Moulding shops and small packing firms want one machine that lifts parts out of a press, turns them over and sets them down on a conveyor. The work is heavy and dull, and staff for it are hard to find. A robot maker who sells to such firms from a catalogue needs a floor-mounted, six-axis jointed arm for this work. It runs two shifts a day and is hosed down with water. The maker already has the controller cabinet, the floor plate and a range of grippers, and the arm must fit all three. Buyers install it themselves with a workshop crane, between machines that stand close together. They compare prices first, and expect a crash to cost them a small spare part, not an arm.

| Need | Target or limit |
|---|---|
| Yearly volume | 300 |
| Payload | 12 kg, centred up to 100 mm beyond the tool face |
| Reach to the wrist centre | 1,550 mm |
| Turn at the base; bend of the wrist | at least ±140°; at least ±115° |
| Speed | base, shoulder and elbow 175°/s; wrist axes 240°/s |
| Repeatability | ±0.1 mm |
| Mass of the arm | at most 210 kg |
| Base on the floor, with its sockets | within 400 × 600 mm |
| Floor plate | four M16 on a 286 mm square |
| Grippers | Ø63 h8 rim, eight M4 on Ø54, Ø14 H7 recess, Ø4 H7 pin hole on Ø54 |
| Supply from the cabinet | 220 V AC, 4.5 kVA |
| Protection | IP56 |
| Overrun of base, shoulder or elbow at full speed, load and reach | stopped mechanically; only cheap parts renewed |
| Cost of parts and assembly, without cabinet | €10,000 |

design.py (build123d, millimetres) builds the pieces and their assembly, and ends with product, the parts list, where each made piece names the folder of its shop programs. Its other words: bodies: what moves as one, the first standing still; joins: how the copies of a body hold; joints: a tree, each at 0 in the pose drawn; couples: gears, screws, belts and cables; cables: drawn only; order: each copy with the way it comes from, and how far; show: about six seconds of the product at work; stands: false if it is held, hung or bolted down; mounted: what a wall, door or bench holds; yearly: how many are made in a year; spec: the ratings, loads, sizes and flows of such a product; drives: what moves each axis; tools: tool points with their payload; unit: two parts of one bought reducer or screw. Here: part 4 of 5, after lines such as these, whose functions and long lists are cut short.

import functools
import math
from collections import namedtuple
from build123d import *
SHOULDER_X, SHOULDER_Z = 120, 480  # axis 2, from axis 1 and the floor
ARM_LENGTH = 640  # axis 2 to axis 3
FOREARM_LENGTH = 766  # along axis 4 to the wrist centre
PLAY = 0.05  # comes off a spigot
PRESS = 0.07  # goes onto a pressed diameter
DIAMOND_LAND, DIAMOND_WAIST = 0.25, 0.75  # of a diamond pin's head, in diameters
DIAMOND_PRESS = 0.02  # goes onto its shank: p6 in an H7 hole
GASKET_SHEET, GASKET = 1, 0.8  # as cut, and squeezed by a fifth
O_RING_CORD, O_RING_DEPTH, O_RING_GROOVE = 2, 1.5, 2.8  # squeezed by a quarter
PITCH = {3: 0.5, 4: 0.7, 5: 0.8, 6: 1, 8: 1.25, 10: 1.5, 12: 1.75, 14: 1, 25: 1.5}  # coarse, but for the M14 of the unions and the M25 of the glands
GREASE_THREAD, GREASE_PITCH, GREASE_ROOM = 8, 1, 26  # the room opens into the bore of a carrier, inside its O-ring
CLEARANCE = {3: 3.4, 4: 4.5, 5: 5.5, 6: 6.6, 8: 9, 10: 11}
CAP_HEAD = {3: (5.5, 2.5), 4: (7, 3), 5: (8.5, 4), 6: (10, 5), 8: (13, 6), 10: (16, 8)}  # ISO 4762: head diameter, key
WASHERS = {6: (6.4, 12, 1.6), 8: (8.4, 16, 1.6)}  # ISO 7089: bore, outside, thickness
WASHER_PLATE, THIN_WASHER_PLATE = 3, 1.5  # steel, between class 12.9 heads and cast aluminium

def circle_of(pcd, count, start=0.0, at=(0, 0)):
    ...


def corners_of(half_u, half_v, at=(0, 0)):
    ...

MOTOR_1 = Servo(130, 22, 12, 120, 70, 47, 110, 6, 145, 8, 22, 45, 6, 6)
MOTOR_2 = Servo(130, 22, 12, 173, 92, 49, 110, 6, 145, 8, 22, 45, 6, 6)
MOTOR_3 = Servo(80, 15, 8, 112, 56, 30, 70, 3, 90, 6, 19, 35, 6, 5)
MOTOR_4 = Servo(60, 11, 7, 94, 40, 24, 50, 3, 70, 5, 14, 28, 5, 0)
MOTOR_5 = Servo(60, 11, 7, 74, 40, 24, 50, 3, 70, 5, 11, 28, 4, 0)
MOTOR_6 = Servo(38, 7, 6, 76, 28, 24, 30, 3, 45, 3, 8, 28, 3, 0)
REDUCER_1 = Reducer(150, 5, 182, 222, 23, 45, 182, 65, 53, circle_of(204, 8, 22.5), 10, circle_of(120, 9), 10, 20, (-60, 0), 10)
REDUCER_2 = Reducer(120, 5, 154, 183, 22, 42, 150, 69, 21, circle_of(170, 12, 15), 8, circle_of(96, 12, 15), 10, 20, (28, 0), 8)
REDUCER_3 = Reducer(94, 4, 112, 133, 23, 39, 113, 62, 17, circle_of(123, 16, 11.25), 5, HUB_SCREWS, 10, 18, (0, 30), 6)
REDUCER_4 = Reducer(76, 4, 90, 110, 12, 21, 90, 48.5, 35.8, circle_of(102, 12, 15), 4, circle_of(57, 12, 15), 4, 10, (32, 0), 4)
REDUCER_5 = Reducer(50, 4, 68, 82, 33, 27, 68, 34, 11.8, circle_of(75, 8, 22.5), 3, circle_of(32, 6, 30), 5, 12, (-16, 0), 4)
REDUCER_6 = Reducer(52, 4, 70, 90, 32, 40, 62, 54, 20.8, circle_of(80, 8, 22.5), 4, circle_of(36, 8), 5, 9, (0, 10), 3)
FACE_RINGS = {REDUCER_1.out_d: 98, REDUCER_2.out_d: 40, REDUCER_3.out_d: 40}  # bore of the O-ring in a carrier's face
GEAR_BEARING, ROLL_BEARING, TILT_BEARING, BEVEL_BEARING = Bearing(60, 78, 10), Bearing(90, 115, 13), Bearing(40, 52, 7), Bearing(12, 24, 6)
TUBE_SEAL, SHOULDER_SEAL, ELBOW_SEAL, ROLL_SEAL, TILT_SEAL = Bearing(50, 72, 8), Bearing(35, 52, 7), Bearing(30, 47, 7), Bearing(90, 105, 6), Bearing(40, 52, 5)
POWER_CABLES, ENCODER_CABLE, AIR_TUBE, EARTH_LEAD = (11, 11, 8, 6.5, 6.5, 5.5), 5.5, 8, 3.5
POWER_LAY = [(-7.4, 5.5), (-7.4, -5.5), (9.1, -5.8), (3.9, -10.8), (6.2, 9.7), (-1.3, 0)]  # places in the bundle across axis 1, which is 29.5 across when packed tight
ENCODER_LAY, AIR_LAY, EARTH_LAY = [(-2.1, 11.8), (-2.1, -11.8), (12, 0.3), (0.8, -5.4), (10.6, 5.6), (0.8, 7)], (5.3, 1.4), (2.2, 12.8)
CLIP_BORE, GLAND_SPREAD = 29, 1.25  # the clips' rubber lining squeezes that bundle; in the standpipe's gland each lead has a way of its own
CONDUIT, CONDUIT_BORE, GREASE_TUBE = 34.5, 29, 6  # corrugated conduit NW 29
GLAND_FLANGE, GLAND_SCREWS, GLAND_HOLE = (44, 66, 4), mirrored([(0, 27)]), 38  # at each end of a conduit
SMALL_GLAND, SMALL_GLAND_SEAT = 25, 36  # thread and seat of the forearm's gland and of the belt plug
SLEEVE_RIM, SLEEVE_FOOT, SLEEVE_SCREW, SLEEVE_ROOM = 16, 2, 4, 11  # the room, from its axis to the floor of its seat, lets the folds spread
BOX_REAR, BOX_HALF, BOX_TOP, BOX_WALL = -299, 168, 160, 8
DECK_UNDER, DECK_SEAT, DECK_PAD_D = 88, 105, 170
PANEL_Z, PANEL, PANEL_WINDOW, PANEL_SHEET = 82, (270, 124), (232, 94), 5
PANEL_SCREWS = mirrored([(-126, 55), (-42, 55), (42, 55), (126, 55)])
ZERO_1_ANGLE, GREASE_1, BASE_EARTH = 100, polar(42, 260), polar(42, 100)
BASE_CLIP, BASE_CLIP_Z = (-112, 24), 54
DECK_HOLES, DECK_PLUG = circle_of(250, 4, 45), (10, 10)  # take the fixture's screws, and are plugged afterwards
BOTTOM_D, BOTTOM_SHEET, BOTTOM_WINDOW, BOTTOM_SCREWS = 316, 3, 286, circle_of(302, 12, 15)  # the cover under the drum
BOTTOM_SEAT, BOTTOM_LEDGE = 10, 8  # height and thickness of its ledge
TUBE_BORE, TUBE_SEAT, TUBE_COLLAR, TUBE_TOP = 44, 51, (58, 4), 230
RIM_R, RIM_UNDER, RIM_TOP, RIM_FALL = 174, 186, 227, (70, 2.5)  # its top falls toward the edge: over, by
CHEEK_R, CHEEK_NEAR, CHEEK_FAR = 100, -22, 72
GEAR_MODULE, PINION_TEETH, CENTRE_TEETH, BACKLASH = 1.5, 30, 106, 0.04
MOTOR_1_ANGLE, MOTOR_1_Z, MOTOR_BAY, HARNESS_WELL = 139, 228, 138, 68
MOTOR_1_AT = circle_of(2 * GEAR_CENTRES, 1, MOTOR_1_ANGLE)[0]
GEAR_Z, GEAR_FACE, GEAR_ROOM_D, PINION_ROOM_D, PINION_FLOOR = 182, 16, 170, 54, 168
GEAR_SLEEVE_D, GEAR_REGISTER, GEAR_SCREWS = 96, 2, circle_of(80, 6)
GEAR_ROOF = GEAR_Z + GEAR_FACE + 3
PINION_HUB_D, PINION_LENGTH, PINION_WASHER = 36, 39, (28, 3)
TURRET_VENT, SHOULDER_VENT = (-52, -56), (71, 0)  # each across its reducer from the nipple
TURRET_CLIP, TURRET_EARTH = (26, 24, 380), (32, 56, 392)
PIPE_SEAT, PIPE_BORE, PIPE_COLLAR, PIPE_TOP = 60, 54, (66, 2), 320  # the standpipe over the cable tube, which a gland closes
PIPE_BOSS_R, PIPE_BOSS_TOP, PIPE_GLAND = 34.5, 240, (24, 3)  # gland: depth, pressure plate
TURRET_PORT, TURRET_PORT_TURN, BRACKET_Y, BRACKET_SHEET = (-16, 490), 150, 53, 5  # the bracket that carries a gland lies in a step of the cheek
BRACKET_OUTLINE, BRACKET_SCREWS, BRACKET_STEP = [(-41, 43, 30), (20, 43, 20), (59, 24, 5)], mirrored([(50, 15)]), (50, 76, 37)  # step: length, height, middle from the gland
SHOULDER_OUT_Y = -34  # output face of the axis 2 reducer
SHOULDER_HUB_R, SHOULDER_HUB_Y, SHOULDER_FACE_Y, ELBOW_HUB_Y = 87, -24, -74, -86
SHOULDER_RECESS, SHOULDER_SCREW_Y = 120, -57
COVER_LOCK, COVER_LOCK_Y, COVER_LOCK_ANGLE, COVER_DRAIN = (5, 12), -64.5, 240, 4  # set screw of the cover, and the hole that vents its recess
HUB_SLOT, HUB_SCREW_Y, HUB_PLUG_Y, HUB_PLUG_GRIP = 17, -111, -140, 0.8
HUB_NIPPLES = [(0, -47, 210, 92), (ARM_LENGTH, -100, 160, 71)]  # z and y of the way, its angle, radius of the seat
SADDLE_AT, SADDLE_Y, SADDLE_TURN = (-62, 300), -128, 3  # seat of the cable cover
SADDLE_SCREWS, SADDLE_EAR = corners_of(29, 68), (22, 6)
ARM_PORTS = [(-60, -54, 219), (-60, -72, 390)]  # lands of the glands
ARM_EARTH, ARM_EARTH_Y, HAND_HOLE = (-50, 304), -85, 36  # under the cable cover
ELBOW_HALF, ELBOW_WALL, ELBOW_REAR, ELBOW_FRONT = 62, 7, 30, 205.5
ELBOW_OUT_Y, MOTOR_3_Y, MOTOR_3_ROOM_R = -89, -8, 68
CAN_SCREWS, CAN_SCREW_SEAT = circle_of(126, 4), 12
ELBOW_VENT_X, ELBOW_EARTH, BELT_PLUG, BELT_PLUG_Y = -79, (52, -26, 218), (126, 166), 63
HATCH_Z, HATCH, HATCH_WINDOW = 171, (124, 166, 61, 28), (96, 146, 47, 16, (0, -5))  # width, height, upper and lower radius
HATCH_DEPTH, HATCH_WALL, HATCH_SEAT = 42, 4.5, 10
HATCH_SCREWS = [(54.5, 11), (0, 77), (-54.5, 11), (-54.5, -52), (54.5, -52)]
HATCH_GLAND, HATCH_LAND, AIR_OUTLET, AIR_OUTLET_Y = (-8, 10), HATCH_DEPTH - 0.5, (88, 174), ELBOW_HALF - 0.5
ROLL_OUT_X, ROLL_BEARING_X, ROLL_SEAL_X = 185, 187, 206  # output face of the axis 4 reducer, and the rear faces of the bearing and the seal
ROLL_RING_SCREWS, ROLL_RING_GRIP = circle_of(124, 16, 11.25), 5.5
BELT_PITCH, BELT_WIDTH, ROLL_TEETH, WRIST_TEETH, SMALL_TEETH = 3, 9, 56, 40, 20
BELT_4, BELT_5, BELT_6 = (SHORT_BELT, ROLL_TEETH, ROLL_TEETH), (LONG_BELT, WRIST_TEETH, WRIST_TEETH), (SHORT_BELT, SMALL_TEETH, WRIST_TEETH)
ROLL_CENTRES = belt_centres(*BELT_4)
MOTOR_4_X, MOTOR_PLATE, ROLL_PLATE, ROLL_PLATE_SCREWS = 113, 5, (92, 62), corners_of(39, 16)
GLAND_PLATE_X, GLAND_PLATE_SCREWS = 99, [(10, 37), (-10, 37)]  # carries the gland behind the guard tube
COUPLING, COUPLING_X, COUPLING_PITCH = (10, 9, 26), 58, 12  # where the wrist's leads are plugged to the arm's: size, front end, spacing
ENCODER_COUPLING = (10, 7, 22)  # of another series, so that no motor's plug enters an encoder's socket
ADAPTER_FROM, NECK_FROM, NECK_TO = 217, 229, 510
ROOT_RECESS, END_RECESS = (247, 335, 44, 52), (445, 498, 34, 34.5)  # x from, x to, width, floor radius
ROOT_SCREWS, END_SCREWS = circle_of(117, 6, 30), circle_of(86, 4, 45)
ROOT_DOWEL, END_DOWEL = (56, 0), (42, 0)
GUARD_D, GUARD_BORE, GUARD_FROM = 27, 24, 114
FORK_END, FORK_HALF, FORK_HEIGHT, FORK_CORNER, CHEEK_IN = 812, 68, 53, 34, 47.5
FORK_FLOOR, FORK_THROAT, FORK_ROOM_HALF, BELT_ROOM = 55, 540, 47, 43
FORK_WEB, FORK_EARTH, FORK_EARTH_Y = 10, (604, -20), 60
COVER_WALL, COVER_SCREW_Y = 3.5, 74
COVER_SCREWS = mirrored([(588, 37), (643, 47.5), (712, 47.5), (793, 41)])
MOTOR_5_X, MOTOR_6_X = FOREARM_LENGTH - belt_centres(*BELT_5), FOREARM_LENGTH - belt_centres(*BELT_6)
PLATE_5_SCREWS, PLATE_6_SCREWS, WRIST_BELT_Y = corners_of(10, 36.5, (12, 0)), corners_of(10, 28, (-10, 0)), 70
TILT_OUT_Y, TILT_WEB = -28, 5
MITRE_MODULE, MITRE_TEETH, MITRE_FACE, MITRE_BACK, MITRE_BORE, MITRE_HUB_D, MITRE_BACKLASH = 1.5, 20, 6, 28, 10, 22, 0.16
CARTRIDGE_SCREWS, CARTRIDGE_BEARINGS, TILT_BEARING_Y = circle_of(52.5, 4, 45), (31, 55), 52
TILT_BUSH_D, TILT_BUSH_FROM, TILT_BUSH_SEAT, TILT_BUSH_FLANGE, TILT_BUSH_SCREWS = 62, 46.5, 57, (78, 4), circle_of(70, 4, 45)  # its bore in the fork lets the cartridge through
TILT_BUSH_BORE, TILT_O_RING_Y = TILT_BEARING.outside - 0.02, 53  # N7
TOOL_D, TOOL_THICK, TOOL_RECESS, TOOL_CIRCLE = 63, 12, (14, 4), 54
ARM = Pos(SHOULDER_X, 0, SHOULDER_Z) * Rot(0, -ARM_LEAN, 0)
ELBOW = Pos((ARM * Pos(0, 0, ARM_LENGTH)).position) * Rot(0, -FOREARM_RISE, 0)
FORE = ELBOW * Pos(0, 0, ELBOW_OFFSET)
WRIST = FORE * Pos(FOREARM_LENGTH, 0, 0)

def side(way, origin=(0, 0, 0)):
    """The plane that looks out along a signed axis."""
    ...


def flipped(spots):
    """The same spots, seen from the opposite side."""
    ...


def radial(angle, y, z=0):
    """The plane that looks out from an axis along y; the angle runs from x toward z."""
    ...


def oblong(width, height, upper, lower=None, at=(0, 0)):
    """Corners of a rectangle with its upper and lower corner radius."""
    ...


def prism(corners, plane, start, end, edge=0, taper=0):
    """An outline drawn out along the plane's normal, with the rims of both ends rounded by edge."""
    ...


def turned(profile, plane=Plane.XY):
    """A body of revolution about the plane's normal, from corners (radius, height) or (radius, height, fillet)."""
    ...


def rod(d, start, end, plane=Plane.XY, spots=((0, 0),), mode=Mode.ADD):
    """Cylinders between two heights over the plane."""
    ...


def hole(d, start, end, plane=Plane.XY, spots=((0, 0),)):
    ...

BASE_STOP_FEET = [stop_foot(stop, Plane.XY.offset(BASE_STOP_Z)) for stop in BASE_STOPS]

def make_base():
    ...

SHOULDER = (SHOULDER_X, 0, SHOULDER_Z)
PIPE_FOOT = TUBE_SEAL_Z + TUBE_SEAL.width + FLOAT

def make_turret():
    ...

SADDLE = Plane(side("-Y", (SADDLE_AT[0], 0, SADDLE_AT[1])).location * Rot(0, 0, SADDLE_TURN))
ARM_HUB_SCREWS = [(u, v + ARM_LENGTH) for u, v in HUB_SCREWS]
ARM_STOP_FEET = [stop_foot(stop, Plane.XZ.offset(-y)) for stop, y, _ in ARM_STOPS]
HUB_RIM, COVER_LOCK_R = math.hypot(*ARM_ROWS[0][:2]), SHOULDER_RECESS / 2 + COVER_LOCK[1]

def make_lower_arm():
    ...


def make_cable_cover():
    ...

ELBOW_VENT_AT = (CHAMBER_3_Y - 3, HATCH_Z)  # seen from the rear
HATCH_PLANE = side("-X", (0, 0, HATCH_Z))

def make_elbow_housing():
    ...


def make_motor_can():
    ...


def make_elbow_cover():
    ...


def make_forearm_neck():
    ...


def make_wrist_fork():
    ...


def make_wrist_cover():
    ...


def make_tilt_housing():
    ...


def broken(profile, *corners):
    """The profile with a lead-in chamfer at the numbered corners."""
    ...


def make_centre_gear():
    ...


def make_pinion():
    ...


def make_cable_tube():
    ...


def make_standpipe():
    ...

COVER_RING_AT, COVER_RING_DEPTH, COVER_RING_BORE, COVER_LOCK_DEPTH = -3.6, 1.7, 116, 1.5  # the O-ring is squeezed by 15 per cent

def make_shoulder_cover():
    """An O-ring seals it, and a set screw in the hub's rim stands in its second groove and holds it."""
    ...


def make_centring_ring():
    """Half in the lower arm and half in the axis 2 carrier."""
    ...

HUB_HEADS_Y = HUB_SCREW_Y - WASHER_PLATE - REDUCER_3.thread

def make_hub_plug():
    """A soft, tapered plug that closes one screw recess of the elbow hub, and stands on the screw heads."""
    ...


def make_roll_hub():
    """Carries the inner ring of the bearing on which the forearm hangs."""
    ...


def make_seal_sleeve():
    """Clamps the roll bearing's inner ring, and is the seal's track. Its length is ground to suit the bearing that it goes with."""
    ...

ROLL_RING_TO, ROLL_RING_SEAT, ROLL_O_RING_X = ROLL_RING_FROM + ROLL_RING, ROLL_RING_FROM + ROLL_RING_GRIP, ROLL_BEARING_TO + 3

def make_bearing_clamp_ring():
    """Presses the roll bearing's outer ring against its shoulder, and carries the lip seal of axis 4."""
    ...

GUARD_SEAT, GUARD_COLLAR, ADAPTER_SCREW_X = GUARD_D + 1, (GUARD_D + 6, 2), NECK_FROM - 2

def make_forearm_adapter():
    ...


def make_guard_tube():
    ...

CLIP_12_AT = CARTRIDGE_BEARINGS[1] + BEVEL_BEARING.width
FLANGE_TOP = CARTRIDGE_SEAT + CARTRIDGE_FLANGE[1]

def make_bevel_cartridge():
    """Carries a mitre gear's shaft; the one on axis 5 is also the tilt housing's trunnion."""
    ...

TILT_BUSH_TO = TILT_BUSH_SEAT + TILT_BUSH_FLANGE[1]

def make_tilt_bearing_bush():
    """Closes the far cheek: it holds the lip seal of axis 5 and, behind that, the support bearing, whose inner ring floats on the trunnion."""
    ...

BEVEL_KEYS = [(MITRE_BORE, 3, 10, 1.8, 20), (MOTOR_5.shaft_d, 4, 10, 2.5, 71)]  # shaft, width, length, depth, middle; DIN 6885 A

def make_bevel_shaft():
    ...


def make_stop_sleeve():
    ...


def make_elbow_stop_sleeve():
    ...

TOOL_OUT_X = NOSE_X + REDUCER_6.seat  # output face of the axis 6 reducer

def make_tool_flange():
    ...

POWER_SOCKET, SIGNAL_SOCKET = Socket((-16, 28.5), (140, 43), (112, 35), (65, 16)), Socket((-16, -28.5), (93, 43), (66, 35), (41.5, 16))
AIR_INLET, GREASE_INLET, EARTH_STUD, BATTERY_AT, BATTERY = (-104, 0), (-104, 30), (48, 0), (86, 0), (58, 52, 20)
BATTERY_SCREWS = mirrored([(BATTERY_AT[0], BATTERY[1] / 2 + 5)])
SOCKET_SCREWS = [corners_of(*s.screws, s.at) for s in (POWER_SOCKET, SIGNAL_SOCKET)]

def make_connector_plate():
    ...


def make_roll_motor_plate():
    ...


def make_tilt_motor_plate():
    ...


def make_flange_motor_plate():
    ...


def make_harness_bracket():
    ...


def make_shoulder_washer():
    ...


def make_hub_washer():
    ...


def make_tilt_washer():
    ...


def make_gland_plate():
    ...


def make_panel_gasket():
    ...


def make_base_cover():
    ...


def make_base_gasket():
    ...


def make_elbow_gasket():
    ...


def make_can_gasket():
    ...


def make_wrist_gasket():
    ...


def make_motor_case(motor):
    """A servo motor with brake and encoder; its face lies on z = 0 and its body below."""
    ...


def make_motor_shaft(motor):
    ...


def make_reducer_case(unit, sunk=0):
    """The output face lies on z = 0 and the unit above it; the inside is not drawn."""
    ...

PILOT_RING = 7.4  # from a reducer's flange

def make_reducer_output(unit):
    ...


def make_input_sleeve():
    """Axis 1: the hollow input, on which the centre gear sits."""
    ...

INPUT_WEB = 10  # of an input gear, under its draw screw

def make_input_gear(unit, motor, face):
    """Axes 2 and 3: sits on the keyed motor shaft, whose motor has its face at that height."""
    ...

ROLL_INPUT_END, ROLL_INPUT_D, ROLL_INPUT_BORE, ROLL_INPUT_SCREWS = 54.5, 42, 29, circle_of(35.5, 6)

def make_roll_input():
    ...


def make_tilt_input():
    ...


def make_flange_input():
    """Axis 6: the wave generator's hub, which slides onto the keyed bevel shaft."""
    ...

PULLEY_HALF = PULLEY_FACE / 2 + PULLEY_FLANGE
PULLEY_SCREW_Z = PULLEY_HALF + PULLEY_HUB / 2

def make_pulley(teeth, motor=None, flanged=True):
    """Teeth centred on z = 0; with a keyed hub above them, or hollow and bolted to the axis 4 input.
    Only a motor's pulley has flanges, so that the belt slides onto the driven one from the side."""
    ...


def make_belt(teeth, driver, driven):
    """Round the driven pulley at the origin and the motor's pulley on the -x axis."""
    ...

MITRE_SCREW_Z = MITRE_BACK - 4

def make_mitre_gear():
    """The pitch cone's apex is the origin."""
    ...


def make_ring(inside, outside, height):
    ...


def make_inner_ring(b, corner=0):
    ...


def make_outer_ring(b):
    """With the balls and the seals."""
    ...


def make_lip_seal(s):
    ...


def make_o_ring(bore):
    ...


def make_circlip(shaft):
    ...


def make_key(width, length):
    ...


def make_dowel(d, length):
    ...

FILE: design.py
def make_diamond_pin(d, length, shank):
    """The round shank is pressed in. The head bears on two lands that look along y, and gives 0.1 each way along x, so that it clocks a part which a pilot centres."""
    head, land, waist = (d - PLAY) / 2, DIAMOND_LAND * d / 2, DIAMOND_WAIST * d / 2
    tip = math.sqrt(head**2 - land**2) * waist / (waist - land)
    with BuildPart() as pin:
        add(turned(broken([(0, shank), (head, shank), (head, length), (0, length)], 2)))
        add(prism([(waist, 0, 0), (0, tip, 0), (-waist, 0, 0), (0, -tip, 0)], Plane.XY, shank, length), mode=Mode.INTERSECT)
        add(turned(broken([(0, 0), ((d + DIAMOND_PRESS) / 2, 0), ((d + DIAMOND_PRESS) / 2, shank), (0, shank)], 1)))
    return pin.part


@functools.cache
def make_screw(d, length):
    """ISO 4762, class 12.9."""
    head, key = CAP_HEAD[d]
    with BuildPart() as screw:
        add(turned([(0, -length), (d / 2 - 0.4, -length), (d / 2, 0.4 - length), (d / 2, 0), (head / 2, 0), (head / 2, 0.9 * d), (head / 2 - 0.1 * d, d), (0, d)]))
        with BuildSketch(Plane.XY.offset(d)):
            RegularPolygon(key / 2, 6, major_radius=False)
        extrude(amount=-0.55 * d, mode=Mode.SUBTRACT)
    return screw.part


SET_SCREW = 5


def make_set_screw(d=4, length=SET_SCREW):
    with BuildPart() as screw:
        add(turned([(0, -length), (d / 2 - 0.5, -length), (d / 2, 0.5 - length), (d / 2, 0), (0, 0)]))
        with BuildSketch():
            RegularPolygon(d / 4, 6, major_radius=False)
        extrude(amount=-d / 2, mode=Mode.SUBTRACT)
    return screw.part


def hexagon(flats, start, end):
    with BuildPart() as nut:
        with BuildSketch(Plane.XY.offset(start)):
            RegularPolygon(flats / 2, 6, major_radius=False)
        extrude(amount=end - start)
    return nut.part


def nipple_head(z):
    """DIN 71412 A."""
    return turned([(0, z), (3, z), (2.2, z + 2), (3.25, z + 4.5), (2, z + 7), (0, z + 7)])


NIPPLE_TAIL, UNION_HEAD = 5.5, 16


def make_grease_nipple():
    with BuildPart() as nipple:
        add([hexagon(9, 0, 3), nipple_head(3)])
        rod(GREASE_THREAD, -NIPPLE_TAIL, 0)
    return nipple.part


def make_grease_union():
    with BuildPart() as union:
        add(hexagon(12, 0, 5))
        rod(11, 5, UNION_HEAD)
        rod(GREASE_THREAD, -NIPPLE_TAIL, 0)
        hole(GREASE_TUBE - 2, -NIPPLE_TAIL, UNION_HEAD)
    return union.part


def make_grease_inlet():
    """A nipple outside the wall, and a tube union inside."""
    with BuildPart() as inlet:
        add([hexagon(17, 0, 5), nipple_head(5)])
        rod(14, 0, -AIR_TAIL)
        hole(GREASE_TUBE - 2, 0, -AIR_TAIL)
    return inlet.part


CLIP_BAND, CLIP_WALL = 15, 2.5  # the wall is the band with its lining
CLIP_CENTRE = (CLIP_BORE / 2 + CLIP_WALL + 7, 0, CLIP_BORE / 2 + CLIP_WALL + 0.5)


def make_p_clip():
    """Drawn shut by its screw. The foot lies on z = 0; the harness runs along y."""
    centre = side("+Y", CLIP_CENTRE)
    with BuildPart() as clip:
        with Locations((-7, 0, 0)):
            Box(CLIP_CENTRE[0] + 7, CLIP_BAND, 2, align=(Align.MIN, Align.CENTER, Align.MIN))
        rod(CLIP_BORE + 2 * CLIP_WALL, -CLIP_BAND / 2, CLIP_BAND / 2, centre)
        hole(CLIP_BORE, -CLIP_BAND, CLIP_BAND, centre)
        hole(CLEARANCE[6], 0, 2)
    return clip.part


def make_pipe_gland():
    """Four screws squeeze its split rubber body between two plates, which presses it against the pipe and round each lead."""
    depth, plate = PIPE_GLAND
    leads = [*zip(POWER_CABLES, POWER_LAY), *((ENCODER_CABLE, spot) for spot in ENCODER_LAY), (AIR_TUBE, AIR_LAY), (EARTH_LEAD, EARTH_LAY)]
    with BuildPart() as gland:
        rod(PIPE_BORE + PRESS, -depth, 0)
        rod(PIPE_SEAT - 1, 0, plate)
        rod(CAP_HEAD[4][0], plate, plate + 4, spots=circle_of(PIPE_BORE - 7, 4, 45))
        for d, (u, v) in leads:
            hole(d, -depth, plate, spots=[(GLAND_SPREAD * u, GLAND_SPREAD * v)])
    return gland.part


GLAND_BEND_R, GLAND_BEND, GLAND_TAIL, GLAND_NOSE, GLAND_SOCKET = 36, 45, 17, (44, 22), 16
GLAND_MOUTH = Pos(GLAND_BEND_R, 0, GLAND_FLANGE[2]) * Rot(0, GLAND_BEND, 0) * Pos(-GLAND_BEND_R, 0, 0)  # where its bend ends


def make_gland():
    """Locks a conduit's end, and grips and seals the leads in it. It bends toward x; its bell-mouthed tail lines the hole in the casting."""
    (width, length, thick), (nose, reach), bore = GLAND_FLANGE, GLAND_NOSE, CONDUIT_BORE / 2
    tail, socket = GLAND_HOLE / 2 - 0.1, CONDUIT / 2 + 0.25
    with BuildPart() as gland:
        add(prism(oblong(width, length, 11.5), Plane.XY, 0, thick))
        hole(CONDUIT_BORE, 0, thick)
        hole(CLEARANCE[5], 0, thick, spots=GLAND_SCREWS)
        add(turned([(bore, 0), (tail, 0), (tail, -GLAND_TAIL, 0.6), (bore + 1.5, -GLAND_TAIL, 2.5), (bore, 8 - GLAND_TAIL, 20)]))
        with BuildSketch(Plane.XY.offset(thick)):
            Circle(GLAND_HOLE / 2)
            Circle(bore, mode=Mode.SUBTRACT)
        revolve(axis=Axis((GLAND_BEND_R, 0, thick), (0, 1, 0)), revolution_arc=GLAND_BEND)
        add(turned([(bore, 0), (nose / 2, 0, 2), (nose / 2, reach, 2), (socket, reach), (socket, reach - GLAND_SOCKET), (bore, reach - GLAND_SOCKET)], Plane(GLAND_MOUTH)))
    return gland.part


WRIST_LEADS, WRIST_WAYS = (ENCODER_CABLE, POWER_CABLES[4], ENCODER_CABLE, POWER_CABLES[5], EARTH_LEAD), [*flipped(corners_of(4.2, 4.2)), (0, 0)]
SMALL_GLAND_HEAD, BELT_PLUG_TAIL = 22, 9

def make_forearm_gland():
    """Grips each of the wrist's leads, so that the twist of axis 4 stays between the two glands. It is closed round the leads, behind their plugs."""
    with BuildPart() as gland:
        add([hexagon(29, 0, 5), turned([(0, -FORK_WEB), (SMALL_GLAND / 2, -FORK_WEB), (SMALL_GLAND / 2, 0), (14, 0), (14, SMALL_GLAND_HEAD, 5), (0, SMALL_GLAND_HEAD)])])
        for d, spot in zip(WRIST_LEADS, WRIST_WAYS):
            hole(d, -FORK_WEB, SMALL_GLAND_HEAD, spots=[spot])
    return gland.part


def make_coupling(size):
    """A keyed plug, latched in its socket; the leads leave along z."""
    width, height, length = size
    with BuildPart() as pair:
        add(prism(oblong(width - 1, height - 1, 0.5), Plane.XY, 0, length))
        add(prism(oblong(width, height, 1), Plane.XY, 9, length))
        add(prism(oblong(4, 3, 0.5, at=(0, height / 2)), Plane.XY, 3, 14))
    return pair.part


def make_belt_plug():
    with BuildPart() as plug:
        add(turned([(0, -BELT_PLUG_TAIL), (SMALL_GLAND / 2, -BELT_PLUG_TAIL), (SMALL_GLAND / 2, 0), (15, 0), (15, 3, 1), (0, 3)]))
        add(hexagon(10, -3, 3), mode=Mode.SUBTRACT)
    return plug.part


BUSH_WALL, BUSH_RIM, BUSH_LENGTH = 1.5, 3, 8


def make_bush(bore):
    """Lines the mouth of a tube of that bore; its rounded rim lies above z = 0."""
    r, out = bore / 2 - BUSH_WALL, (bore + PRESS) / 2
    with BuildPart() as bush:
        add(turned([(r, -BUSH_LENGTH, 0.8), (out, -BUSH_LENGTH), (out, 0), (out + 2, 0), (out + 2, BUSH_RIM, 0.8), (r, BUSH_RIM, 2.5)]))
    return bush.part


AIR_TAIL = 16


def make_air_union():
    """Push-in at both ends; it is screwed through a wall."""
    with BuildPart() as union:
        rod(14, 12, -AIR_TAIL)
        add(hexagon(17, 0, 5))
        hole(6, 12, -AIR_TAIL)
    return union.part


def make_socket(socket):
    """A keyed bulkhead housing with its pin insert and the lugs of its locking lever."""
    (w, h), (inner_w, inner_h) = socket.flange, socket.window
    with BuildPart() as housing:
        add(prism(oblong(w, h, 3), Plane.XY, 0, 4))
        add(prism(oblong(inner_w + 6, inner_h + 4, 5), Plane.XY, 4, 28))
        add(prism(oblong(inner_w - 2, inner_h - 2, 3), Plane.XY, -14, 0))
        add(prism(oblong(inner_w, inner_h - 2, 3), Plane.XY, 12, 28), mode=Mode.SUBTRACT)
        rod(2.5, 12, 24, spots=[(u * inner_w / 10, v * 6) for u in range(-4, 5) for v in (1, -1)])
        rod(6, -inner_w / 2 - 7, -inner_w / 2 - 2, side("+X", (0, 0, 18)))
        rod(6, inner_w / 2 + 2, inner_w / 2 + 7, side("+X", (0, 0, 18)))
        hole(CLEARANCE[4], 0, 4, spots=corners_of(*socket.screws))
    return housing.part


def make_battery():
    width, height, depth = BATTERY
    with BuildPart() as pack:
        add(prism(oblong(width, height, 4), Plane.XY, 0, depth))
        add(prism(oblong(14, height + 20, 4), Plane.XY, 0, 3))
        hole(CLEARANCE[4], 0, 3, spots=[(0, v) for _, v in BATTERY_SCREWS])
    return pack.part


EARTH_TAG, TAG_BARREL = 3, 15  # thickness with its lock washer; from the screw to the lead


def make_earth_tag():
    with BuildPart() as tag:
        add(prism(oblong(10, TAG_BARREL + 5, 4.5, at=(0, (TAG_BARREL - 5) / 2)), Plane.XY, 0, EARTH_TAG))
        hole(CLEARANCE[5], 0, EARTH_TAG)
    return tag.part


# ================================================================ places
def facing(way, origin=(0, 0, 0)):
    return side(way, origin).location


def spread(frame, spots, height=0.0):
    return [frame * Pos(u, v, height) for u, v in spots]


def from_below(frame, spots, height):
    """Places of screws whose heads look down the frame's z."""
    return [place * Rot(180, 0, 0) for place in spread(frame, spots, height)]


def point(frame, at=(0, 0, 0)):
    return [round(v, 3) for v in (frame * Pos(*at)).position]


def heading(frame, way=(0, 0, 1)):
    return [round(v, 5) for v in ((frame * Pos(*way)).position - frame.position).normalized()]


FLOOR = Pos(0, 0, 0)
CENTRE = [(0, 0)]
PANEL_AT = facing("-X", (BOX_REAR - GASKET, 0, PANEL_Z))
BOTTOM_AT = facing("-Z", (0, 0, BOTTOM_SEAT - GASKET))
UNIT_1 = Pos(0, 0, DECK_SEAT)
GEAR_AT = Pos(0, 0, GEAR_Z) * Rot(0, 0, MOTOR_1_ANGLE)
MOTOR_1_FACE = Pos(*MOTOR_1_AT, MOTOR_1_Z) * Rot(0, 0, MOTOR_1_ANGLE + 90) * Rot(180, 0, 0)
PINION_AT = Pos(*MOTOR_1_AT, GEAR_Z - 1) * Rot(0, 0, MOTOR_1_ANGLE + 180 + 180 / PINION_TEETH)
UNIT_2, OUTPUT_2 = facing("+Y", (SHOULDER_X, SHOULDER_OUT_Y, SHOULDER_Z)), ARM * facing("+Y", (0, SHOULDER_OUT_Y, 0))
MOTOR_2_FACE = facing("-Y", (SHOULDER_X, CHEEK_FAR, SHOULDER_Z))
ARM_OUT, ARM_IN = ARM * facing("-Y"), ARM * facing("+Y")
SADDLE_SEAT = ARM * SADDLE.location * Pos(0, 0, -SADDLE_Y)
UNIT_3, OUTPUT_3 = ELBOW * facing("+Y", (0, ELBOW_OUT_Y, 0)), ARM * facing("+Y", (0, ELBOW_OUT_Y, ARM_LENGTH))
MOTOR_3_FACE = ELBOW * facing("-Y", (0, MOTOR_3_Y, 0))
CAN_AT = ELBOW * facing("+Y", (0, ELBOW_HALF + 1 + GASKET, 0))
HATCH_AT = ELBOW * facing("-X", (ELBOW_REAR - GASKET, 0, HATCH_Z)) * Rot(0, 0, 180)
UNIT_4 = FORE * facing("-X", (ROLL_OUT_X, 0, 0))
MOTOR_4_FACE = FORE * facing("+X", (MOTOR_4_X, 0, -ROLL_CENTRES))
ROLL_PULLEY_AT = UNIT_4 * Pos(0, 0, ROLL_INPUT_END - 2 + PULLEY_HALF)
MOTOR_4_PULLEY_AT = ROLL_PULLEY_AT * Pos(0, ROLL_CENTRES, 0) * Rot(180, 0, 0)
ALONG, NEAR, FAR = FORE * facing("+X"), FORE * facing("-Y"), FORE * facing("+Y")
MOTOR_5_FACE, MOTOR_6_FACE = NEAR * Pos(MOTOR_5_X, 0, FORK_FLOOR), FAR * Pos(MOTOR_6_X, 0, FORK_FLOOR)
WRIST_PULLEYS = [cheek * Pos(x, 0, WRIST_BELT_Y) for cheek, x in ((NEAR, MOTOR_5_X), (NEAR, FOREARM_LENGTH), (FAR, FOREARM_LENGTH))]
MOTOR_6_PULLEY_AT = FAR * Pos(MOTOR_6_X, 0, WRIST_BELT_Y)
UNIT_5, UNIT_6 = WRIST * facing("-Y", (0, TILT_OUT_Y, 0)), WRIST * facing("-X", (TOOL_OUT_X, 0, 0))
CARTRIDGES = [WRIST * facing("+Y"), WRIST * facing("+X")]
BEVEL_SHAFTS = [CARTRIDGES[0], CARTRIDGES[1] * Rot(0, 0, 180 / MITRE_TEETH)]
TOOL_AT = WRIST * facing("+X", (TOOL_OUT_X, 0, 0))
STOP_SLEEVES = [*(foot.location for foot in BASE_STOP_FEET), *(ARM * foot.location for foot in ARM_STOP_FEET)]
CLIPS = [facing("-Z", (*BASE_CLIP, BASE_CLIP_Z)) * Rot(0, 0, 90), facing("-X", TURRET_CLIP) * Rot(0, 0, 180)]
NIPPLES = [ARM * radial(angle, y, z).offset(seat).location for z, y, angle, seat in HUB_NIPPLES]
GREASE_IN, GREASE_OUT = PANEL_AT * Pos(*GREASE_INLET, PANEL_SHEET), facing("-Z", (*GREASE_1, DECK_UNDER))
AIR_IN, AIR_OUT = PANEL_AT * Pos(*AIR_INLET, PANEL_SHEET), ELBOW * facing("+Y", (AIR_OUTLET[0], AIR_OUTLET_Y, AIR_OUTLET[1]))
PANEL_BACK = PANEL_AT * Rot(180, 0, 0)
VENTS = [Pos(*TURRET_VENT, RIM_TOP - 1), facing("+Y", SHOULDER) * Pos(*SHOULDER_VENT, CHEEK_FAR), ELBOW * HATCH_PLANE.location * Pos(*ELBOW_VENT_AT, -ELBOW_VENT_X)]
EARTH_TAGS = [  # connector plate, base, turret, lower arm, elbow, fork
    PANEL_BACK * Pos(*EARTH_STUD), facing("-Z", (*BASE_EARTH, DECK_UNDER)) * Rot(0, 0, 70), facing("-X", TURRET_EARTH) * Rot(0, 0, 150), ARM_OUT * Pos(*ARM_EARTH, -ARM_EARTH_Y) * Rot(0, 0, -90),
    ELBOW * facing("-X", ELBOW_EARTH), FAR * Pos(*flipped([FORK_EARTH])[0], FORK_EARTH_Y) * Rot(0, 0, 180)]
BRACKET_AT = facing("+Y", (TURRET_PORT[0], BRACKET_Y, TURRET_PORT[1]))
GLANDS = [BRACKET_AT * Pos(0, 0, BRACKET_SHEET) * Rot(0, 0, -TURRET_PORT_TURN), *(ARM * facing("+Y", port) * Rot(0, 0, 180) for port in ARM_PORTS),
          HATCH_AT * Pos(*HATCH_GLAND, HATCH_LAND) * Rot(0, 0, 180)]
FOREARM_GLAND_AT, BELT_PLUG_AT = FORE * facing("-X", (NECK_TO, 0, 0)), ELBOW * facing("+Y", (BELT_PLUG[0], BELT_PLUG_Y, BELT_PLUG[1]))
ELBOW_GLAND_AT = FORE * facing("-X", (GLAND_PLATE_X, 0, 0)) * Rot(0, 0, 45)
COUPLINGS = spread(ELBOW_GLAND_AT, flipped(corners_of(COUPLING_PITCH / 2, COUPLING_PITCH / 2)), GLAND_PLATE_X - COUPLING_X)
TUBE_BUSHES = [facing("-Z", (0, 0, DECK_UNDER - TUBE_COLLAR[1])), Pos(0, 0, TUBE_TOP)]
GUARD_BUSH_AT = FORE * facing("-X", (GUARD_FROM, 0, 0))
HUB_SLOTS = [ARM_OUT * Pos(0, ARM_LENGTH, 0) * Rot(0, 0, turn) for turn in (0, 180)]
COVER_LOCK_AT = ARM * radial(COVER_LOCK_ANGLE, COVER_LOCK_Y).offset(COVER_LOCK_R - COVER_LOCK_DEPTH + PITCH[COVER_LOCK[0]] / 4).location  # backed off a quarter turn from the groove's floor
SHOULDER_COVER_AT = ARM_OUT * Pos(0, 0, -SHOULDER_FACE_Y)
UNDER_COVER = Pos(0, 0, -(GASKET + GASKET_SHEET) / 2)  # a gasket is drawn as cut, into both faces


def motor_screws(motor, face):
    return from_below(face, circle_of(motor.pcd, 4, 45), -motor.flange)


def draw_screw(unit_at, motor, face):
    return from_below(unit_at, CENTRE, face - motor.shaft - INPUT_WEB)


FACE_2, FACE_3 = CHEEK_FAR - SHOULDER_OUT_Y, MOTOR_3_Y - ELBOW_OUT_Y  # motor faces over their reducers' output faces
# All screws are set with thread locker, which also seals those that pass through a wall.
# The joints that carry the forearm are tightened for their aluminium, not for class 12.9:
#   clamp ring M4 1.6 N m (2.2 kN), adapter M4 3.5 N m (4.4 kN), neck M6 11 N m (10.5 kN), fork M8 25 N m (18 kN).
SCREWS = {
    "Connector plate screw": (5, 12, spread(PANEL_AT, PANEL_SCREWS, PANEL_SHEET)),
    "Base cover screw": (5, 12, spread(BOTTOM_AT, BOTTOM_SCREWS, BOTTOM_SHEET)),
    "Socket screw": (4, 8, spread(PANEL_AT, SOCKET_SCREWS[0] + SOCKET_SCREWS[1], PANEL_SHEET + 4)),
    "Battery screw": (4, 8, spread(PANEL_AT, BATTERY_SCREWS, PANEL_SHEET + 3)),
    "Earth screw": (5, 8, spread(EARTH_TAGS[0], CENTRE, EARTH_TAG)),
    "Bond screw": (5, 12, [tag * Pos(0, 0, EARTH_TAG) for tag in EARTH_TAGS[1:]]),
    "Grease vent screw": (6, 8, VENTS),
    "Stop screw": (SLEEVE_SCREW, 8, [place * Pos(0, 0, SLEEVE_FOOT) for place in STOP_SLEEVES]),
    "Gland screw": (5, 12, [place for gland in GLANDS for place in spread(gland, GLAND_SCREWS, GLAND_FLANGE[2])]),
    "Bracket screw": (6, 16, spread(BRACKET_AT, BRACKET_SCREWS, BRACKET_SHEET)),
    "Clip screw": (6, 12, [place * Pos(0, 0, 2) for place in CLIPS]),
    "Axis 1 carrier screw": (10, 35, from_below(FLOOR, REDUCER_1.threads, DECK_UNDER)),
    "Axis 1 case screw": (10, 40, from_below(UNIT_1, REDUCER_1.holes, REDUCER_1.head)),
    "Centre gear screw": (5, 16, spread(GEAR_AT, GEAR_SCREWS, GEAR_FACE - 6)),
    "Pinion screw": (6, 20, from_below(PINION_AT, CENTRE, -PINION_WASHER[1])),
    "Axis 1 motor screw": (8, 25, motor_screws(MOTOR_1, MOTOR_1_FACE)),
    "Axis 2 case screw": (8, 35, from_below(UNIT_2, REDUCER_2.holes, REDUCER_2.head)),
    "Axis 2 motor screw": (8, 25, motor_screws(MOTOR_2, MOTOR_2_FACE)),
    "Axis 2 draw screw": (6, 25, draw_screw(UNIT_2, MOTOR_2, FACE_2)),
    "Axis 2 carrier screw": (10, 40, spread(ARM_OUT, REDUCER_2.threads, WASHER_PLATE - SHOULDER_SCREW_Y)),
    "Cable cover screw": (5, 12, spread(SADDLE_SEAT, SADDLE_SCREWS, SADDLE_EAR[1] - 2.5)),
    "Axis 3 carrier screw": (10, 40, spread(ARM_OUT, ARM_HUB_SCREWS, WASHER_PLATE - HUB_SCREW_Y)),
    "Axis 3 case screw": (5, 30, from_below(UNIT_3, REDUCER_3.holes, REDUCER_3.head)),
    "Axis 3 motor screw": (6, 16, motor_screws(MOTOR_3, MOTOR_3_FACE)),
    "Axis 3 draw screw": (5, 25, draw_screw(UNIT_3, MOTOR_3, FACE_3)),
    "Can screw": (6, 25, spread(CAN_AT, CAN_SCREWS, CAN_SCREW_SEAT)),
    "Elbow cover screw": (5, 20, spread(HATCH_AT, HATCH_SCREWS, HATCH_SEAT)),
    "Axis 4 case screw": (4, 16, from_below(UNIT_4, REDUCER_4.holes, REDUCER_4.head)),
    "Hollow pulley screw": (3, 16, spread(ROLL_PULLEY_AT, ROLL_INPUT_SCREWS, PULLEY_HALF)),
    "Axis 4 motor screw": (5, 12, motor_screws(MOTOR_4, MOTOR_4_FACE)),
    "Axis 4 plate screw": (5, 16, from_below(MOTOR_4_FACE, ROLL_PLATE_SCREWS, 0)),
    "Clamp ring screw": (4, 16, spread(ALONG, ROLL_RING_SCREWS, ROLL_RING_SEAT)),
    "Adapter screw": (4, 50, spread(ALONG, REDUCER_4.threads, ADAPTER_SCREW_X)),
    "Gland plate screw": (5, 16, from_below(ALONG, GLAND_PLATE_SCREWS, GLAND_PLATE_X)),
    "Neck screw": (6, 30, spread(ALONG, ROOT_SCREWS, ROOT_RECESS[0] + WASHERS[6][2])),
    "Fork screw": (8, 30, from_below(ALONG, END_SCREWS, END_RECESS[1] - WASHERS[8][2])),
    "Axis 5 motor screw": (5, 12, motor_screws(MOTOR_5, MOTOR_5_FACE)),
    "Axis 6 motor screw": (3, 10, motor_screws(MOTOR_6, MOTOR_6_FACE)),
    "Wrist plate screw": (4, 12, spread(MOTOR_5_FACE, PLATE_5_SCREWS, MOTOR_PLATE) + spread(MOTOR_6_FACE, PLATE_6_SCREWS, MOTOR_PLATE)),
    "Wrist cover screw": (4, 12, [place for cheek in (NEAR, FAR) for place in spread(cheek, COVER_SCREWS, COVER_SCREW_Y)]),
    "Axis 5 case screw": (3, 12, spread(UNIT_5, REDUCER_5.holes, REDUCER_5.head)),
    "Axis 5 output screw": (5, 16, from_below(UNIT_5, REDUCER_5.threads, -TILT_WEB - THIN_WASHER_PLATE)),
    "Cartridge screw": (4, 10, [place for cartridge in CARTRIDGES for place in spread(cartridge, CARTRIDGE_SCREWS, FLANGE_TOP - 4)]),
    "Tilt bush screw": (3, 10, spread(CARTRIDGES[0], TILT_BUSH_SCREWS, TILT_BUSH_TO)),
    "Axis 6 case screw": (4, 12, from_below(UNIT_6, REDUCER_6.holes, REDUCER_6.head + 4)),
    "Tool flange screw": (5, 12, spread(TOOL_AT, REDUCER_6.threads, TOOL_THICK - 7))}
DIAMOND_PINS = {  # beside pilots without play, and shut in at both ends; length, shank, reducer, place of its output face
    "Axis 1 dowel": (24.5, 10, REDUCER_1, UNIT_1),
    "Axis 3 dowel": (16.5, 8, REDUCER_3, OUTPUT_3),
    "Axis 5 dowel": (10, TILT_WEB, REDUCER_5, UNIT_5)}
DOWELS = {  # diameter, length, place
    "Axis 2 dowel": (8, 20, OUTPUT_2 * Pos(*REDUCER_2.dowel, -9)),
    "Axis 4 dowel": (4, 45, UNIT_4 * Pos(*REDUCER_4.dowel, -40)),
    "Axis 6 dowel": (3, 8, UNIT_6 * Pos(*REDUCER_6.dowel, -4)),
    "Neck dowel": (5, 12, ALONG * Pos(*ROOT_DOWEL, NECK_FROM - 6)),
    "Fork dowel": (5, 12, ALONG * Pos(*END_DOWEL, NECK_TO - 6))}
SET_SCREWS = [
    MOTOR_4_PULLEY_AT * facing("-X", (-MOTOR_4.shaft_d / 2 - SET_SCREW, 0, PULLEY_SCREW_Z)),
    *(pulley * facing("-X", (-MOTOR_5.shaft_d / 2 - SET_SCREW, 0, PULLEY_SCREW_Z)) for pulley in WRIST_PULLEYS),
    MOTOR_6_PULLEY_AT * facing("-X", (-MOTOR_6.shaft_d / 2 - SET_SCREW, 0, PULLEY_SCREW_Z)),
    *(shaft * facing("-X", (-MITRE_BORE / 2 - SET_SCREW, 0, MITRE_SCREW_Z)) for shaft in BEVEL_SHAFTS)]
BEVEL_BEARINGS = [cartridge * Pos(0, 0, z) for cartridge in CARTRIDGES for z in CARTRIDGE_BEARINGS]


def screws(name):
    d, length, places = SCREWS[name]
    return [place * make_screw(d, length) for place in places]


def dowel(name):
    d, length, place = DOWELS[name]
    return place * make_dowel(d, length)


def diamond_pin(name):
    """Its lands stand square to the line from the joint's axis."""
    length, shank, unit, output = DIAMOND_PINS[name]
    return output * Pos(*unit.dowel, -shank) * Rot(0, 0, math.degrees(math.atan2(*unit.dowel[::-1]))) * make_diamond_pin(unit.dowel_d, length, shank)


def keys(which):
    d, width, length, depth, middle = BEVEL_KEYS[which]
    key = make_key(width, length)
    return [shaft * Pos(d / 2 - depth, 0, middle) * key for shaft in BEVEL_SHAFTS]


def o_ring(unit_at, unit):
    return unit_at * Pos(0, 0, unit.seat + PILOT_RING) * make_o_ring(unit.pilot_d - 2 * O_RING_DEPTH)


def face_rings(unit, *outputs):
    return each([output * Pos(0, 0, O_RING_DEPTH - O_RING_CORD / 2) for output in outputs], make_o_ring(FACE_RINGS[unit.out_d]))


def each(places, piece):
    return [place * piece for place in places]


if __name__ == "__main__":
    assembly = Compound(children=[
        FLOOR * make_base(),  # Base-1
        *each(spread(FLOOR, DECK_HOLES, DECK_SEAT - 2), make_set_screw(*DECK_PLUG)),  # Deck plug
        BOTTOM_AT * UNDER_COVER * make_base_gasket(),  # Base gasket-1
        BOTTOM_AT * make_base_cover(),  # Base cover-1
        PANEL_AT * UNDER_COVER * make_panel_gasket(),  # Panel gasket-1
        PANEL_AT * make_connector_plate(),  # Connector plate-1
        PANEL_AT * Pos(*POWER_SOCKET.at, PANEL_SHEET) * make_socket(POWER_SOCKET),  # Power socket-1
        PANEL_AT * Pos(*SIGNAL_SOCKET.at, PANEL_SHEET) * make_socket(SIGNAL_SOCKET),  # Encoder socket-1
        PANEL_AT * Pos(*BATTERY_AT, PANEL_SHEET) * make_battery(),  # Encoder battery-1
        *each(EARTH_TAGS, make_earth_tag()),  # Earth tag
        AIR_IN * make_air_union(),  # Air inlet-1
        GREASE_IN * make_grease_inlet(),  # Grease inlet-1
        GREASE_OUT * make_grease_union(),  # Grease union-1
        UNIT_1 * make_reducer_case(REDUCER_1),  # Axis 1 reducer case-1
        UNIT_1 * make_reducer_output(REDUCER_1),  # Axis 1 reducer carrier-1
        UNIT_1 * Rot(0, 0, MOTOR_1_ANGLE) * make_input_sleeve(),  # Axis 1 reducer input-1
        o_ring(UNIT_1, REDUCER_1),  # Axis 1 O-ring-1
        *face_rings(REDUCER_1, UNIT_1),  # Deck O-ring
        GEAR_AT * make_centre_gear(),  # Centre gear-1
        Pos(0, 0, GEAR_ROOF) * make_inner_ring(GEAR_BEARING),  # Gear bearing inner ring-1
        Pos(0, 0, GEAR_ROOF) * make_outer_ring(GEAR_BEARING),  # Gear bearing outer ring-1
        facing("-Z", (0, 0, PIPE_FOOT)) * make_lip_seal(TUBE_SEAL),  # Tube seal-1
        Pos(0, 0, DECK_UNDER) * make_cable_tube(),  # Cable tube-1
        *each(TUBE_BUSHES, make_bush(TUBE_BORE)),  # Tube bush
        FLOOR * make_turret(),  # Turret-1
        FLOOR * make_standpipe(),  # Standpipe-1
        Pos(0, 0, PIPE_TOP) * make_pipe_gland(),  # Standpipe gland-1
        MOTOR_1_FACE * make_motor_case(MOTOR_1),  # Axis 1 motor-1
        MOTOR_1_FACE * Rot(0, 0, -90 - 180 / PINION_TEETH) * make_motor_shaft(MOTOR_1),  # Axis 1 motor shaft-1
        PINION_AT * make_pinion(),  # Pinion-1
        PINION_AT * Pos(0, 0, -PINION_WASHER[1]) * make_ring(CLEARANCE[6], *PINION_WASHER),  # Pinion washer-1
        UNIT_2 * make_reducer_case(REDUCER_2),  # Axis 2 reducer case-1
        OUTPUT_2 * make_reducer_output(REDUCER_2),  # Axis 2 reducer carrier-1
        UNIT_2 * make_input_gear(REDUCER_2, MOTOR_2, FACE_2),  # Axis 2 reducer input-1
        o_ring(UNIT_2, REDUCER_2),  # Axis 2 O-ring-1
        MOTOR_2_FACE * Pos(0, 0, MOTOR_2.pilot_h + 3) * make_lip_seal(SHOULDER_SEAL),  # Axis 2 seal-1
        MOTOR_2_FACE * make_motor_case(MOTOR_2),  # Axis 2 motor-1
        MOTOR_2_FACE * make_motor_shaft(MOTOR_2),  # Axis 2 motor shaft-1
        ARM * make_lower_arm(),  # Lower arm-1
        OUTPUT_2 * make_centring_ring(),  # Centring ring-1
        *face_rings(REDUCER_2, OUTPUT_2, OUTPUT_3),  # Hub O-ring
        ARM_OUT * Pos(0, 0, -SHOULDER_SCREW_Y) * make_shoulder_washer(),  # Shoulder washer-1
        SHOULDER_COVER_AT * make_shoulder_cover(),  # Shoulder cover-1
        SHOULDER_COVER_AT * Pos(0, 0, COVER_RING_AT) * make_o_ring(COVER_RING_BORE),  # Cover O-ring-1
        COVER_LOCK_AT * make_set_screw(*COVER_LOCK),  # Cover set screw-1
        SADDLE_SEAT * make_cable_cover(),  # Cable cover-1
        *each([slot * Pos(0, 0, -HUB_SCREW_Y) for slot in HUB_SLOTS], make_hub_washer()),  # Hub washer

        *each([slot * Pos(0, 0, -HUB_HEADS_Y) for slot in HUB_SLOTS], make_hub_plug()),  # Hub plug
        UNIT_3 * make_reducer_case(REDUCER_3),  # Axis 3 reducer case-1
        OUTPUT_3 * make_reducer_output(REDUCER_3),  # Axis 3 reducer carrier-1
        UNIT_3 * make_input_gear(REDUCER_3, MOTOR_3, FACE_3),  # Axis 3 reducer input-1
        o_ring(UNIT_3, REDUCER_3),  # Axis 3 O-ring-1
        MOTOR_3_FACE * Pos(0, 0, MOTOR_3.pilot_h + 3) * make_lip_seal(ELBOW_SEAL),  # Axis 3 seal-1
        MOTOR_3_FACE * make_motor_case(MOTOR_3),  # Axis 3 motor-1
        MOTOR_3_FACE * make_motor_shaft(MOTOR_3),  # Axis 3 motor shaft-1
        ELBOW * make_elbow_housing(),  # Elbow housing-1
        CAN_AT * UNDER_COVER * make_can_gasket(),  # Can gasket-1
        CAN_AT * make_motor_can(),  # Motor can-1
        HATCH_AT * UNDER_COVER * make_elbow_gasket(),  # Elbow gasket-1
        HATCH_AT * make_elbow_cover(),  # Elbow cover-1
        BRACKET_AT * make_harness_bracket(),  # Harness bracket-1
        *each(GLANDS, make_gland()),  # Harness gland
        BELT_PLUG_AT * make_belt_plug(),  # Belt plug-1
        AIR_OUT * make_air_union(),  # Air outlet-1
        UNIT_4 * make_reducer_case(REDUCER_4),  # Axis 4 reducer case-1
        UNIT_4 * make_reducer_output(REDUCER_4),  # Axis 4 reducer output-1
        UNIT_4 * make_roll_input(),  # Axis 4 reducer input-1
        ROLL_PULLEY_AT * make_pulley(ROLL_TEETH, flanged=False),  # Hollow pulley-1
        MOTOR_4_FACE * make_roll_motor_plate(),  # Roll motor plate-1
        MOTOR_4_FACE * make_motor_case(MOTOR_4),  # Axis 4 motor-1
        MOTOR_4_FACE * make_motor_shaft(MOTOR_4),  # Axis 4 motor shaft-1
        MOTOR_4_PULLEY_AT * make_pulley(ROLL_TEETH, MOTOR_4),  # Axis 4 motor pulley-1
        ROLL_PULLEY_AT * Rot(0, 0, -90) * make_belt(*BELT_4),  # Axis 4 belt-1
        ALONG * make_roll_hub(),  # Roll hub-1
        ALONG * Pos(0, 0, ROLL_BEARING_X) * make_inner_ring(ROLL_BEARING, 1),  # Roll bearing inner ring-1
        ALONG * Pos(0, 0, ROLL_BEARING_X) * make_outer_ring(ROLL_BEARING),  # Roll bearing outer ring-1
        ALONG * make_seal_sleeve(),  # Seal sleeve-1
        ALONG * make_bearing_clamp_ring(),  # Bearing clamp ring-1
        ALONG * Pos(0, 0, ROLL_SEAL_X) * make_lip_seal(ROLL_SEAL),  # Axis 4 seal-1
        ALONG * Pos(0, 0, ROLL_O_RING_X) * make_o_ring(ROLL_BEARING.outside - 2 * O_RING_DEPTH),  # Axis 4 O-ring-1
        ALONG * make_forearm_adapter(),  # Forearm adapter-1
        ALONG * make_guard_tube(),  # Guard tube-1
        GUARD_BUSH_AT * make_bush(GUARD_BORE),  # Guard bush-1
        ALONG * Pos(0, 0, GLAND_PLATE_X) * make_gland_plate(),  # Gland plate-1
        *each(COUPLINGS[1::2], make_coupling(COUPLING)),  # Wrist connector
        *each(COUPLINGS[::2], make_coupling(ENCODER_COUPLING)),  # Wrist encoder connector
        FORE * make_forearm_neck(),  # Forearm neck-1
        *each(spread(ALONG, ROOT_SCREWS, ROOT_RECESS[0]), make_ring(*WASHERS[6])),  # Neck washer
        *each(from_below(ALONG, END_SCREWS, END_RECESS[1]), make_ring(*WASHERS[8])),  # Fork washer
        FORE * make_wrist_fork(),  # Wrist fork-1
        *each([FOREARM_GLAND_AT, ELBOW_GLAND_AT], make_forearm_gland()),  # Forearm gland
        MOTOR_5_FACE * make_tilt_motor_plate(),  # Tilt motor plate-1
        MOTOR_5_FACE * make_motor_case(MOTOR_5),  # Axis 5 motor-1
        MOTOR_5_FACE * make_motor_shaft(MOTOR_5),  # Axis 5 motor shaft-1
        MOTOR_6_FACE * make_flange_motor_plate(),  # Flange motor plate-1
        MOTOR_6_FACE * make_motor_case(MOTOR_6),  # Axis 6 motor-1
        MOTOR_6_FACE * make_motor_shaft(MOTOR_6),  # Axis 6 motor shaft-1
        MOTOR_6_PULLEY_AT * make_pulley(SMALL_TEETH, MOTOR_6),  # Axis 6 motor pulley-1
        WRIST_PULLEYS[0] * make_pulley(WRIST_TEETH, MOTOR_5),  # Axis 5 motor pulley-1
        *each(WRIST_PULLEYS[1:], make_pulley(WRIST_TEETH, MOTOR_5, False)),  # Wrist pulley
        WRIST_PULLEYS[1] * make_belt(*BELT_5),  # Axis 5 belt-1
        WRIST_PULLEYS[2] * make_belt(*BELT_6),  # Axis 6 belt-1
        *each([cheek * Pos(0, 0, FORK_HALF + GASKET) * UNDER_COVER for cheek in (NEAR, FAR)], make_wrist_gasket()),  # Wrist gasket
        *each([NEAR, FAR], make_wrist_cover()),  # Wrist cover
        UNIT_5 * make_reducer_case(REDUCER_5),  # Axis 5 reducer case-1
        UNIT_5 * make_reducer_output(REDUCER_5),  # Axis 5 reducer output-1
        UNIT_5 * make_tilt_input(),  # Axis 5 reducer input-1
        WRIST * make_tilt_housing(),  # Tilt housing-1
        UNIT_5 * Pos(0, 0, -TILT_WEB - THIN_WASHER_PLATE) * make_tilt_washer(),  # Tilt washer-1
        CARTRIDGES[0] * Pos(0, 0, TILT_BEARING_Y) * make_inner_ring(TILT_BEARING),  # Tilt bearing inner ring-1
        CARTRIDGES[0] * Pos(0, 0, TILT_BEARING_Y) * make_outer_ring(TILT_BEARING),  # Tilt bearing outer ring-1
        CARTRIDGES[0] * make_tilt_bearing_bush(),  # Tilt bearing bush-1
        CARTRIDGES[0] * facing("-Z", (0, 0, TILT_BUSH_FROM + TILT_SEAL.width)) * make_lip_seal(TILT_SEAL),  # Axis 5 seal-1
        CARTRIDGES[0] * Pos(0, 0, TILT_O_RING_Y) * make_o_ring(TILT_BUSH_D - 2 * O_RING_DEPTH),  # Axis 5 O-ring-1
        *each(CARTRIDGES, make_bevel_cartridge()),  # Bevel cartridge
        *each(BEVEL_BEARINGS, make_inner_ring(BEVEL_BEARING)),  # Bevel bearing inner ring
        *each(BEVEL_BEARINGS, make_outer_ring(BEVEL_BEARING)),  # Bevel bearing outer ring
        *each(BEVEL_SHAFTS, make_bevel_shaft()),  # Bevel shaft
        *each([shaft * Pos(0, 0, CLIP_12_AT) for shaft in BEVEL_SHAFTS], make_circlip(BEVEL_BEARING.bore)),  # Shaft circlip
        *keys(0),  # Gear key
        *keys(1),  # Drive key
        *each(BEVEL_SHAFTS, make_mitre_gear()),  # Mitre gear
        UNIT_6 * make_reducer_case(REDUCER_6, 4),  # Axis 6 reducer case-1
        UNIT_6 * make_reducer_output(REDUCER_6),  # Axis 6 reducer output-1
        UNIT_6 * Rot(0, 0, -180 / MITRE_TEETH) * make_flange_input(),  # Axis 6 reducer input-1
        TOOL_AT * make_tool_flange(),  # Tool flange-1
        *each(SET_SCREWS, make_set_screw()),  # Set screw
        *each(STOP_SLEEVES[:4], make_stop_sleeve()),  # Stop sleeve
        *each(STOP_SLEEVES[4:], make_elbow_stop_sleeve()),  # Elbow stop sleeve
        *each(NIPPLES, make_grease_nipple()),  # Grease nipple
        *each(CLIPS, make_p_clip()),  # Harness clip
        diamond_pin("Axis 1 dowel"),  # Axis 1 dowel-1
        dowel("Axis 2 dowel"),  # Axis 2 dowel-1
        diamond_pin("Axis 3 dowel"),  # Axis 3 dowel-1
        dowel("Axis 4 dowel"),  # Axis 4 dowel-1
        diamond_pin("Axis 5 dowel"),  # Axis 5 dowel-1
        dowel("Axis 6 dowel"),  # Axis 6 dowel-1
        dowel("Neck dowel"),  # Neck dowel-1
        dowel("Fork dowel"),  # Fork dowel-1
        *screws("Connector plate screw"),  # Connector plate screw
        *screws("Socket screw"),  # Socket screw
        *screws("Battery screw"),  # Battery screw
        *screws("Earth screw"),  # Earth screw
        *screws("Bond screw"),  # Bond screw
        *screws("Grease vent screw"),  # Grease vent screw
        *screws("Stop screw"),  # Stop screw
        *screws("Base cover screw"),  # Base cover screw
        *screws("Gland screw"),  # Gland screw
        *screws("Bracket screw"),  # Bracket screw
        *screws("Clip screw"),  # Clip screw
        *screws("Axis 1 carrier screw"),  # Axis 1 carrier screw
        *screws("Axis 1 case screw"),  # Axis 1 case screw
        *screws("Centre gear screw"),  # Centre gear screw
        *screws("Pinion screw"),  # Pinion screw
        *screws("Axis 1 motor screw"),  # Axis 1 motor screw
        *screws("Axis 2 case screw"),  # Axis 2 case screw
        *screws("Axis 2 motor screw"),  # Axis 2 motor screw
        *screws("Axis 2 draw screw"),  # Axis 2 draw screw
        *screws("Axis 2 carrier screw"),  # Axis 2 carrier screw
        *screws("Cable cover screw"),  # Cable cover screw
        *screws("Axis 3 carrier screw"),  # Axis 3 carrier screw
        *screws("Axis 3 case screw"),  # Axis 3 case screw
        *screws("Axis 3 motor screw"),  # Axis 3 motor screw
        *screws("Axis 3 draw screw"),  # Axis 3 draw screw
        *screws("Can screw"),  # Can screw
        *screws("Elbow cover screw"),  # Elbow cover screw
        *screws("Axis 4 case screw"),  # Axis 4 case screw
        *screws("Hollow pulley screw"),  # Hollow pulley screw
        *screws("Axis 4 motor screw"),  # Axis 4 motor screw
        *screws("Axis 4 plate screw"),  # Axis 4 plate screw
        *screws("Clamp ring screw"),  # Clamp ring screw
        *screws("Adapter screw"),  # Adapter screw
        *screws("Gland plate screw"),  # Gland plate screw
        *screws("Neck screw"),  # Neck screw
        *screws("Fork screw"),  # Fork screw
        *screws("Axis 5 motor screw"),  # Axis 5 motor screw
        *screws("Axis 6 motor screw"),  # Axis 6 motor screw
        *screws("Wrist plate screw"),  # Wrist plate screw
        *screws("Wrist cover screw"),  # Wrist cover screw
        *screws("Axis 5 case screw"),  # Axis 5 case screw
        *screws("Axis 5 output screw"),  # Axis 5 output screw
        *screws("Cartridge screw"),  # Cartridge screw
        *screws("Tilt bush screw"),  # Tilt bush screw
        *screws("Axis 6 case screw"),  # Axis 6 case screw
        *screws("Tool flange screw"),  # Tool flange screw
    ])


# ================================================================ harness
# Supply, all from the cabinet, which fuses each rail, and whose two-channel stop circuit cuts the six drives and the brake outputs:
#   motors   220 V AC, three phases and earth from each axis's drive, through the power socket: 40 A contacts for axes 1 and 2, 16 A for the rest.
#            Rated / peak: axis 1 8 / 24 A, axis 2 10 / 30 A (2.5 mm2); axis 3 5 / 15 A (1 mm2); axis 4 2.6 / 8 A, axis 5 1.5 / 4.5 A, axis 6 1 / 3.5 A (0.5 mm2).
#   brakes   24 V DC, 0.3 to 0.9 A each, from the drives' brake outputs, as a pair in each motor's power cable.
#   encoders 5 V DC, 0.15 A each, and a serial pair, through the encoder socket; the 3.6 V battery keeps the turn counts.
#   earth    4 mm2 from the power socket to a tag on the connector plate, and on from tag to tag: base, turret, lower arm, elbow, fork.
#            The neck is bolted to the fork on bare faces. Each power cable also earths its motor.
#   air      8 mm tube, 6 bar, from the connector plate to the elbow.
#   grease   6 mm tube from the nipple on the connector plate to the underside of the axis 1 reducer.
# The leads are gripped on both sides of every joint that they cross: by the base's clip and the standpipe's gland at axis 1, by the glands of a conduit
# at axes 2 and 3, and by the two forearm glands at axis 4. The wrist has leads of its own, which end in four connectors and a tag under the elbow cover:
# six poles for a motor (three phases, earth, brake pair), eight for an encoder (5 V, serial and battery pairs, shield, one spare).
def stop(body, frame, at, way):
    return body, Vector(point(frame, at)), Vector(heading(frame, way))
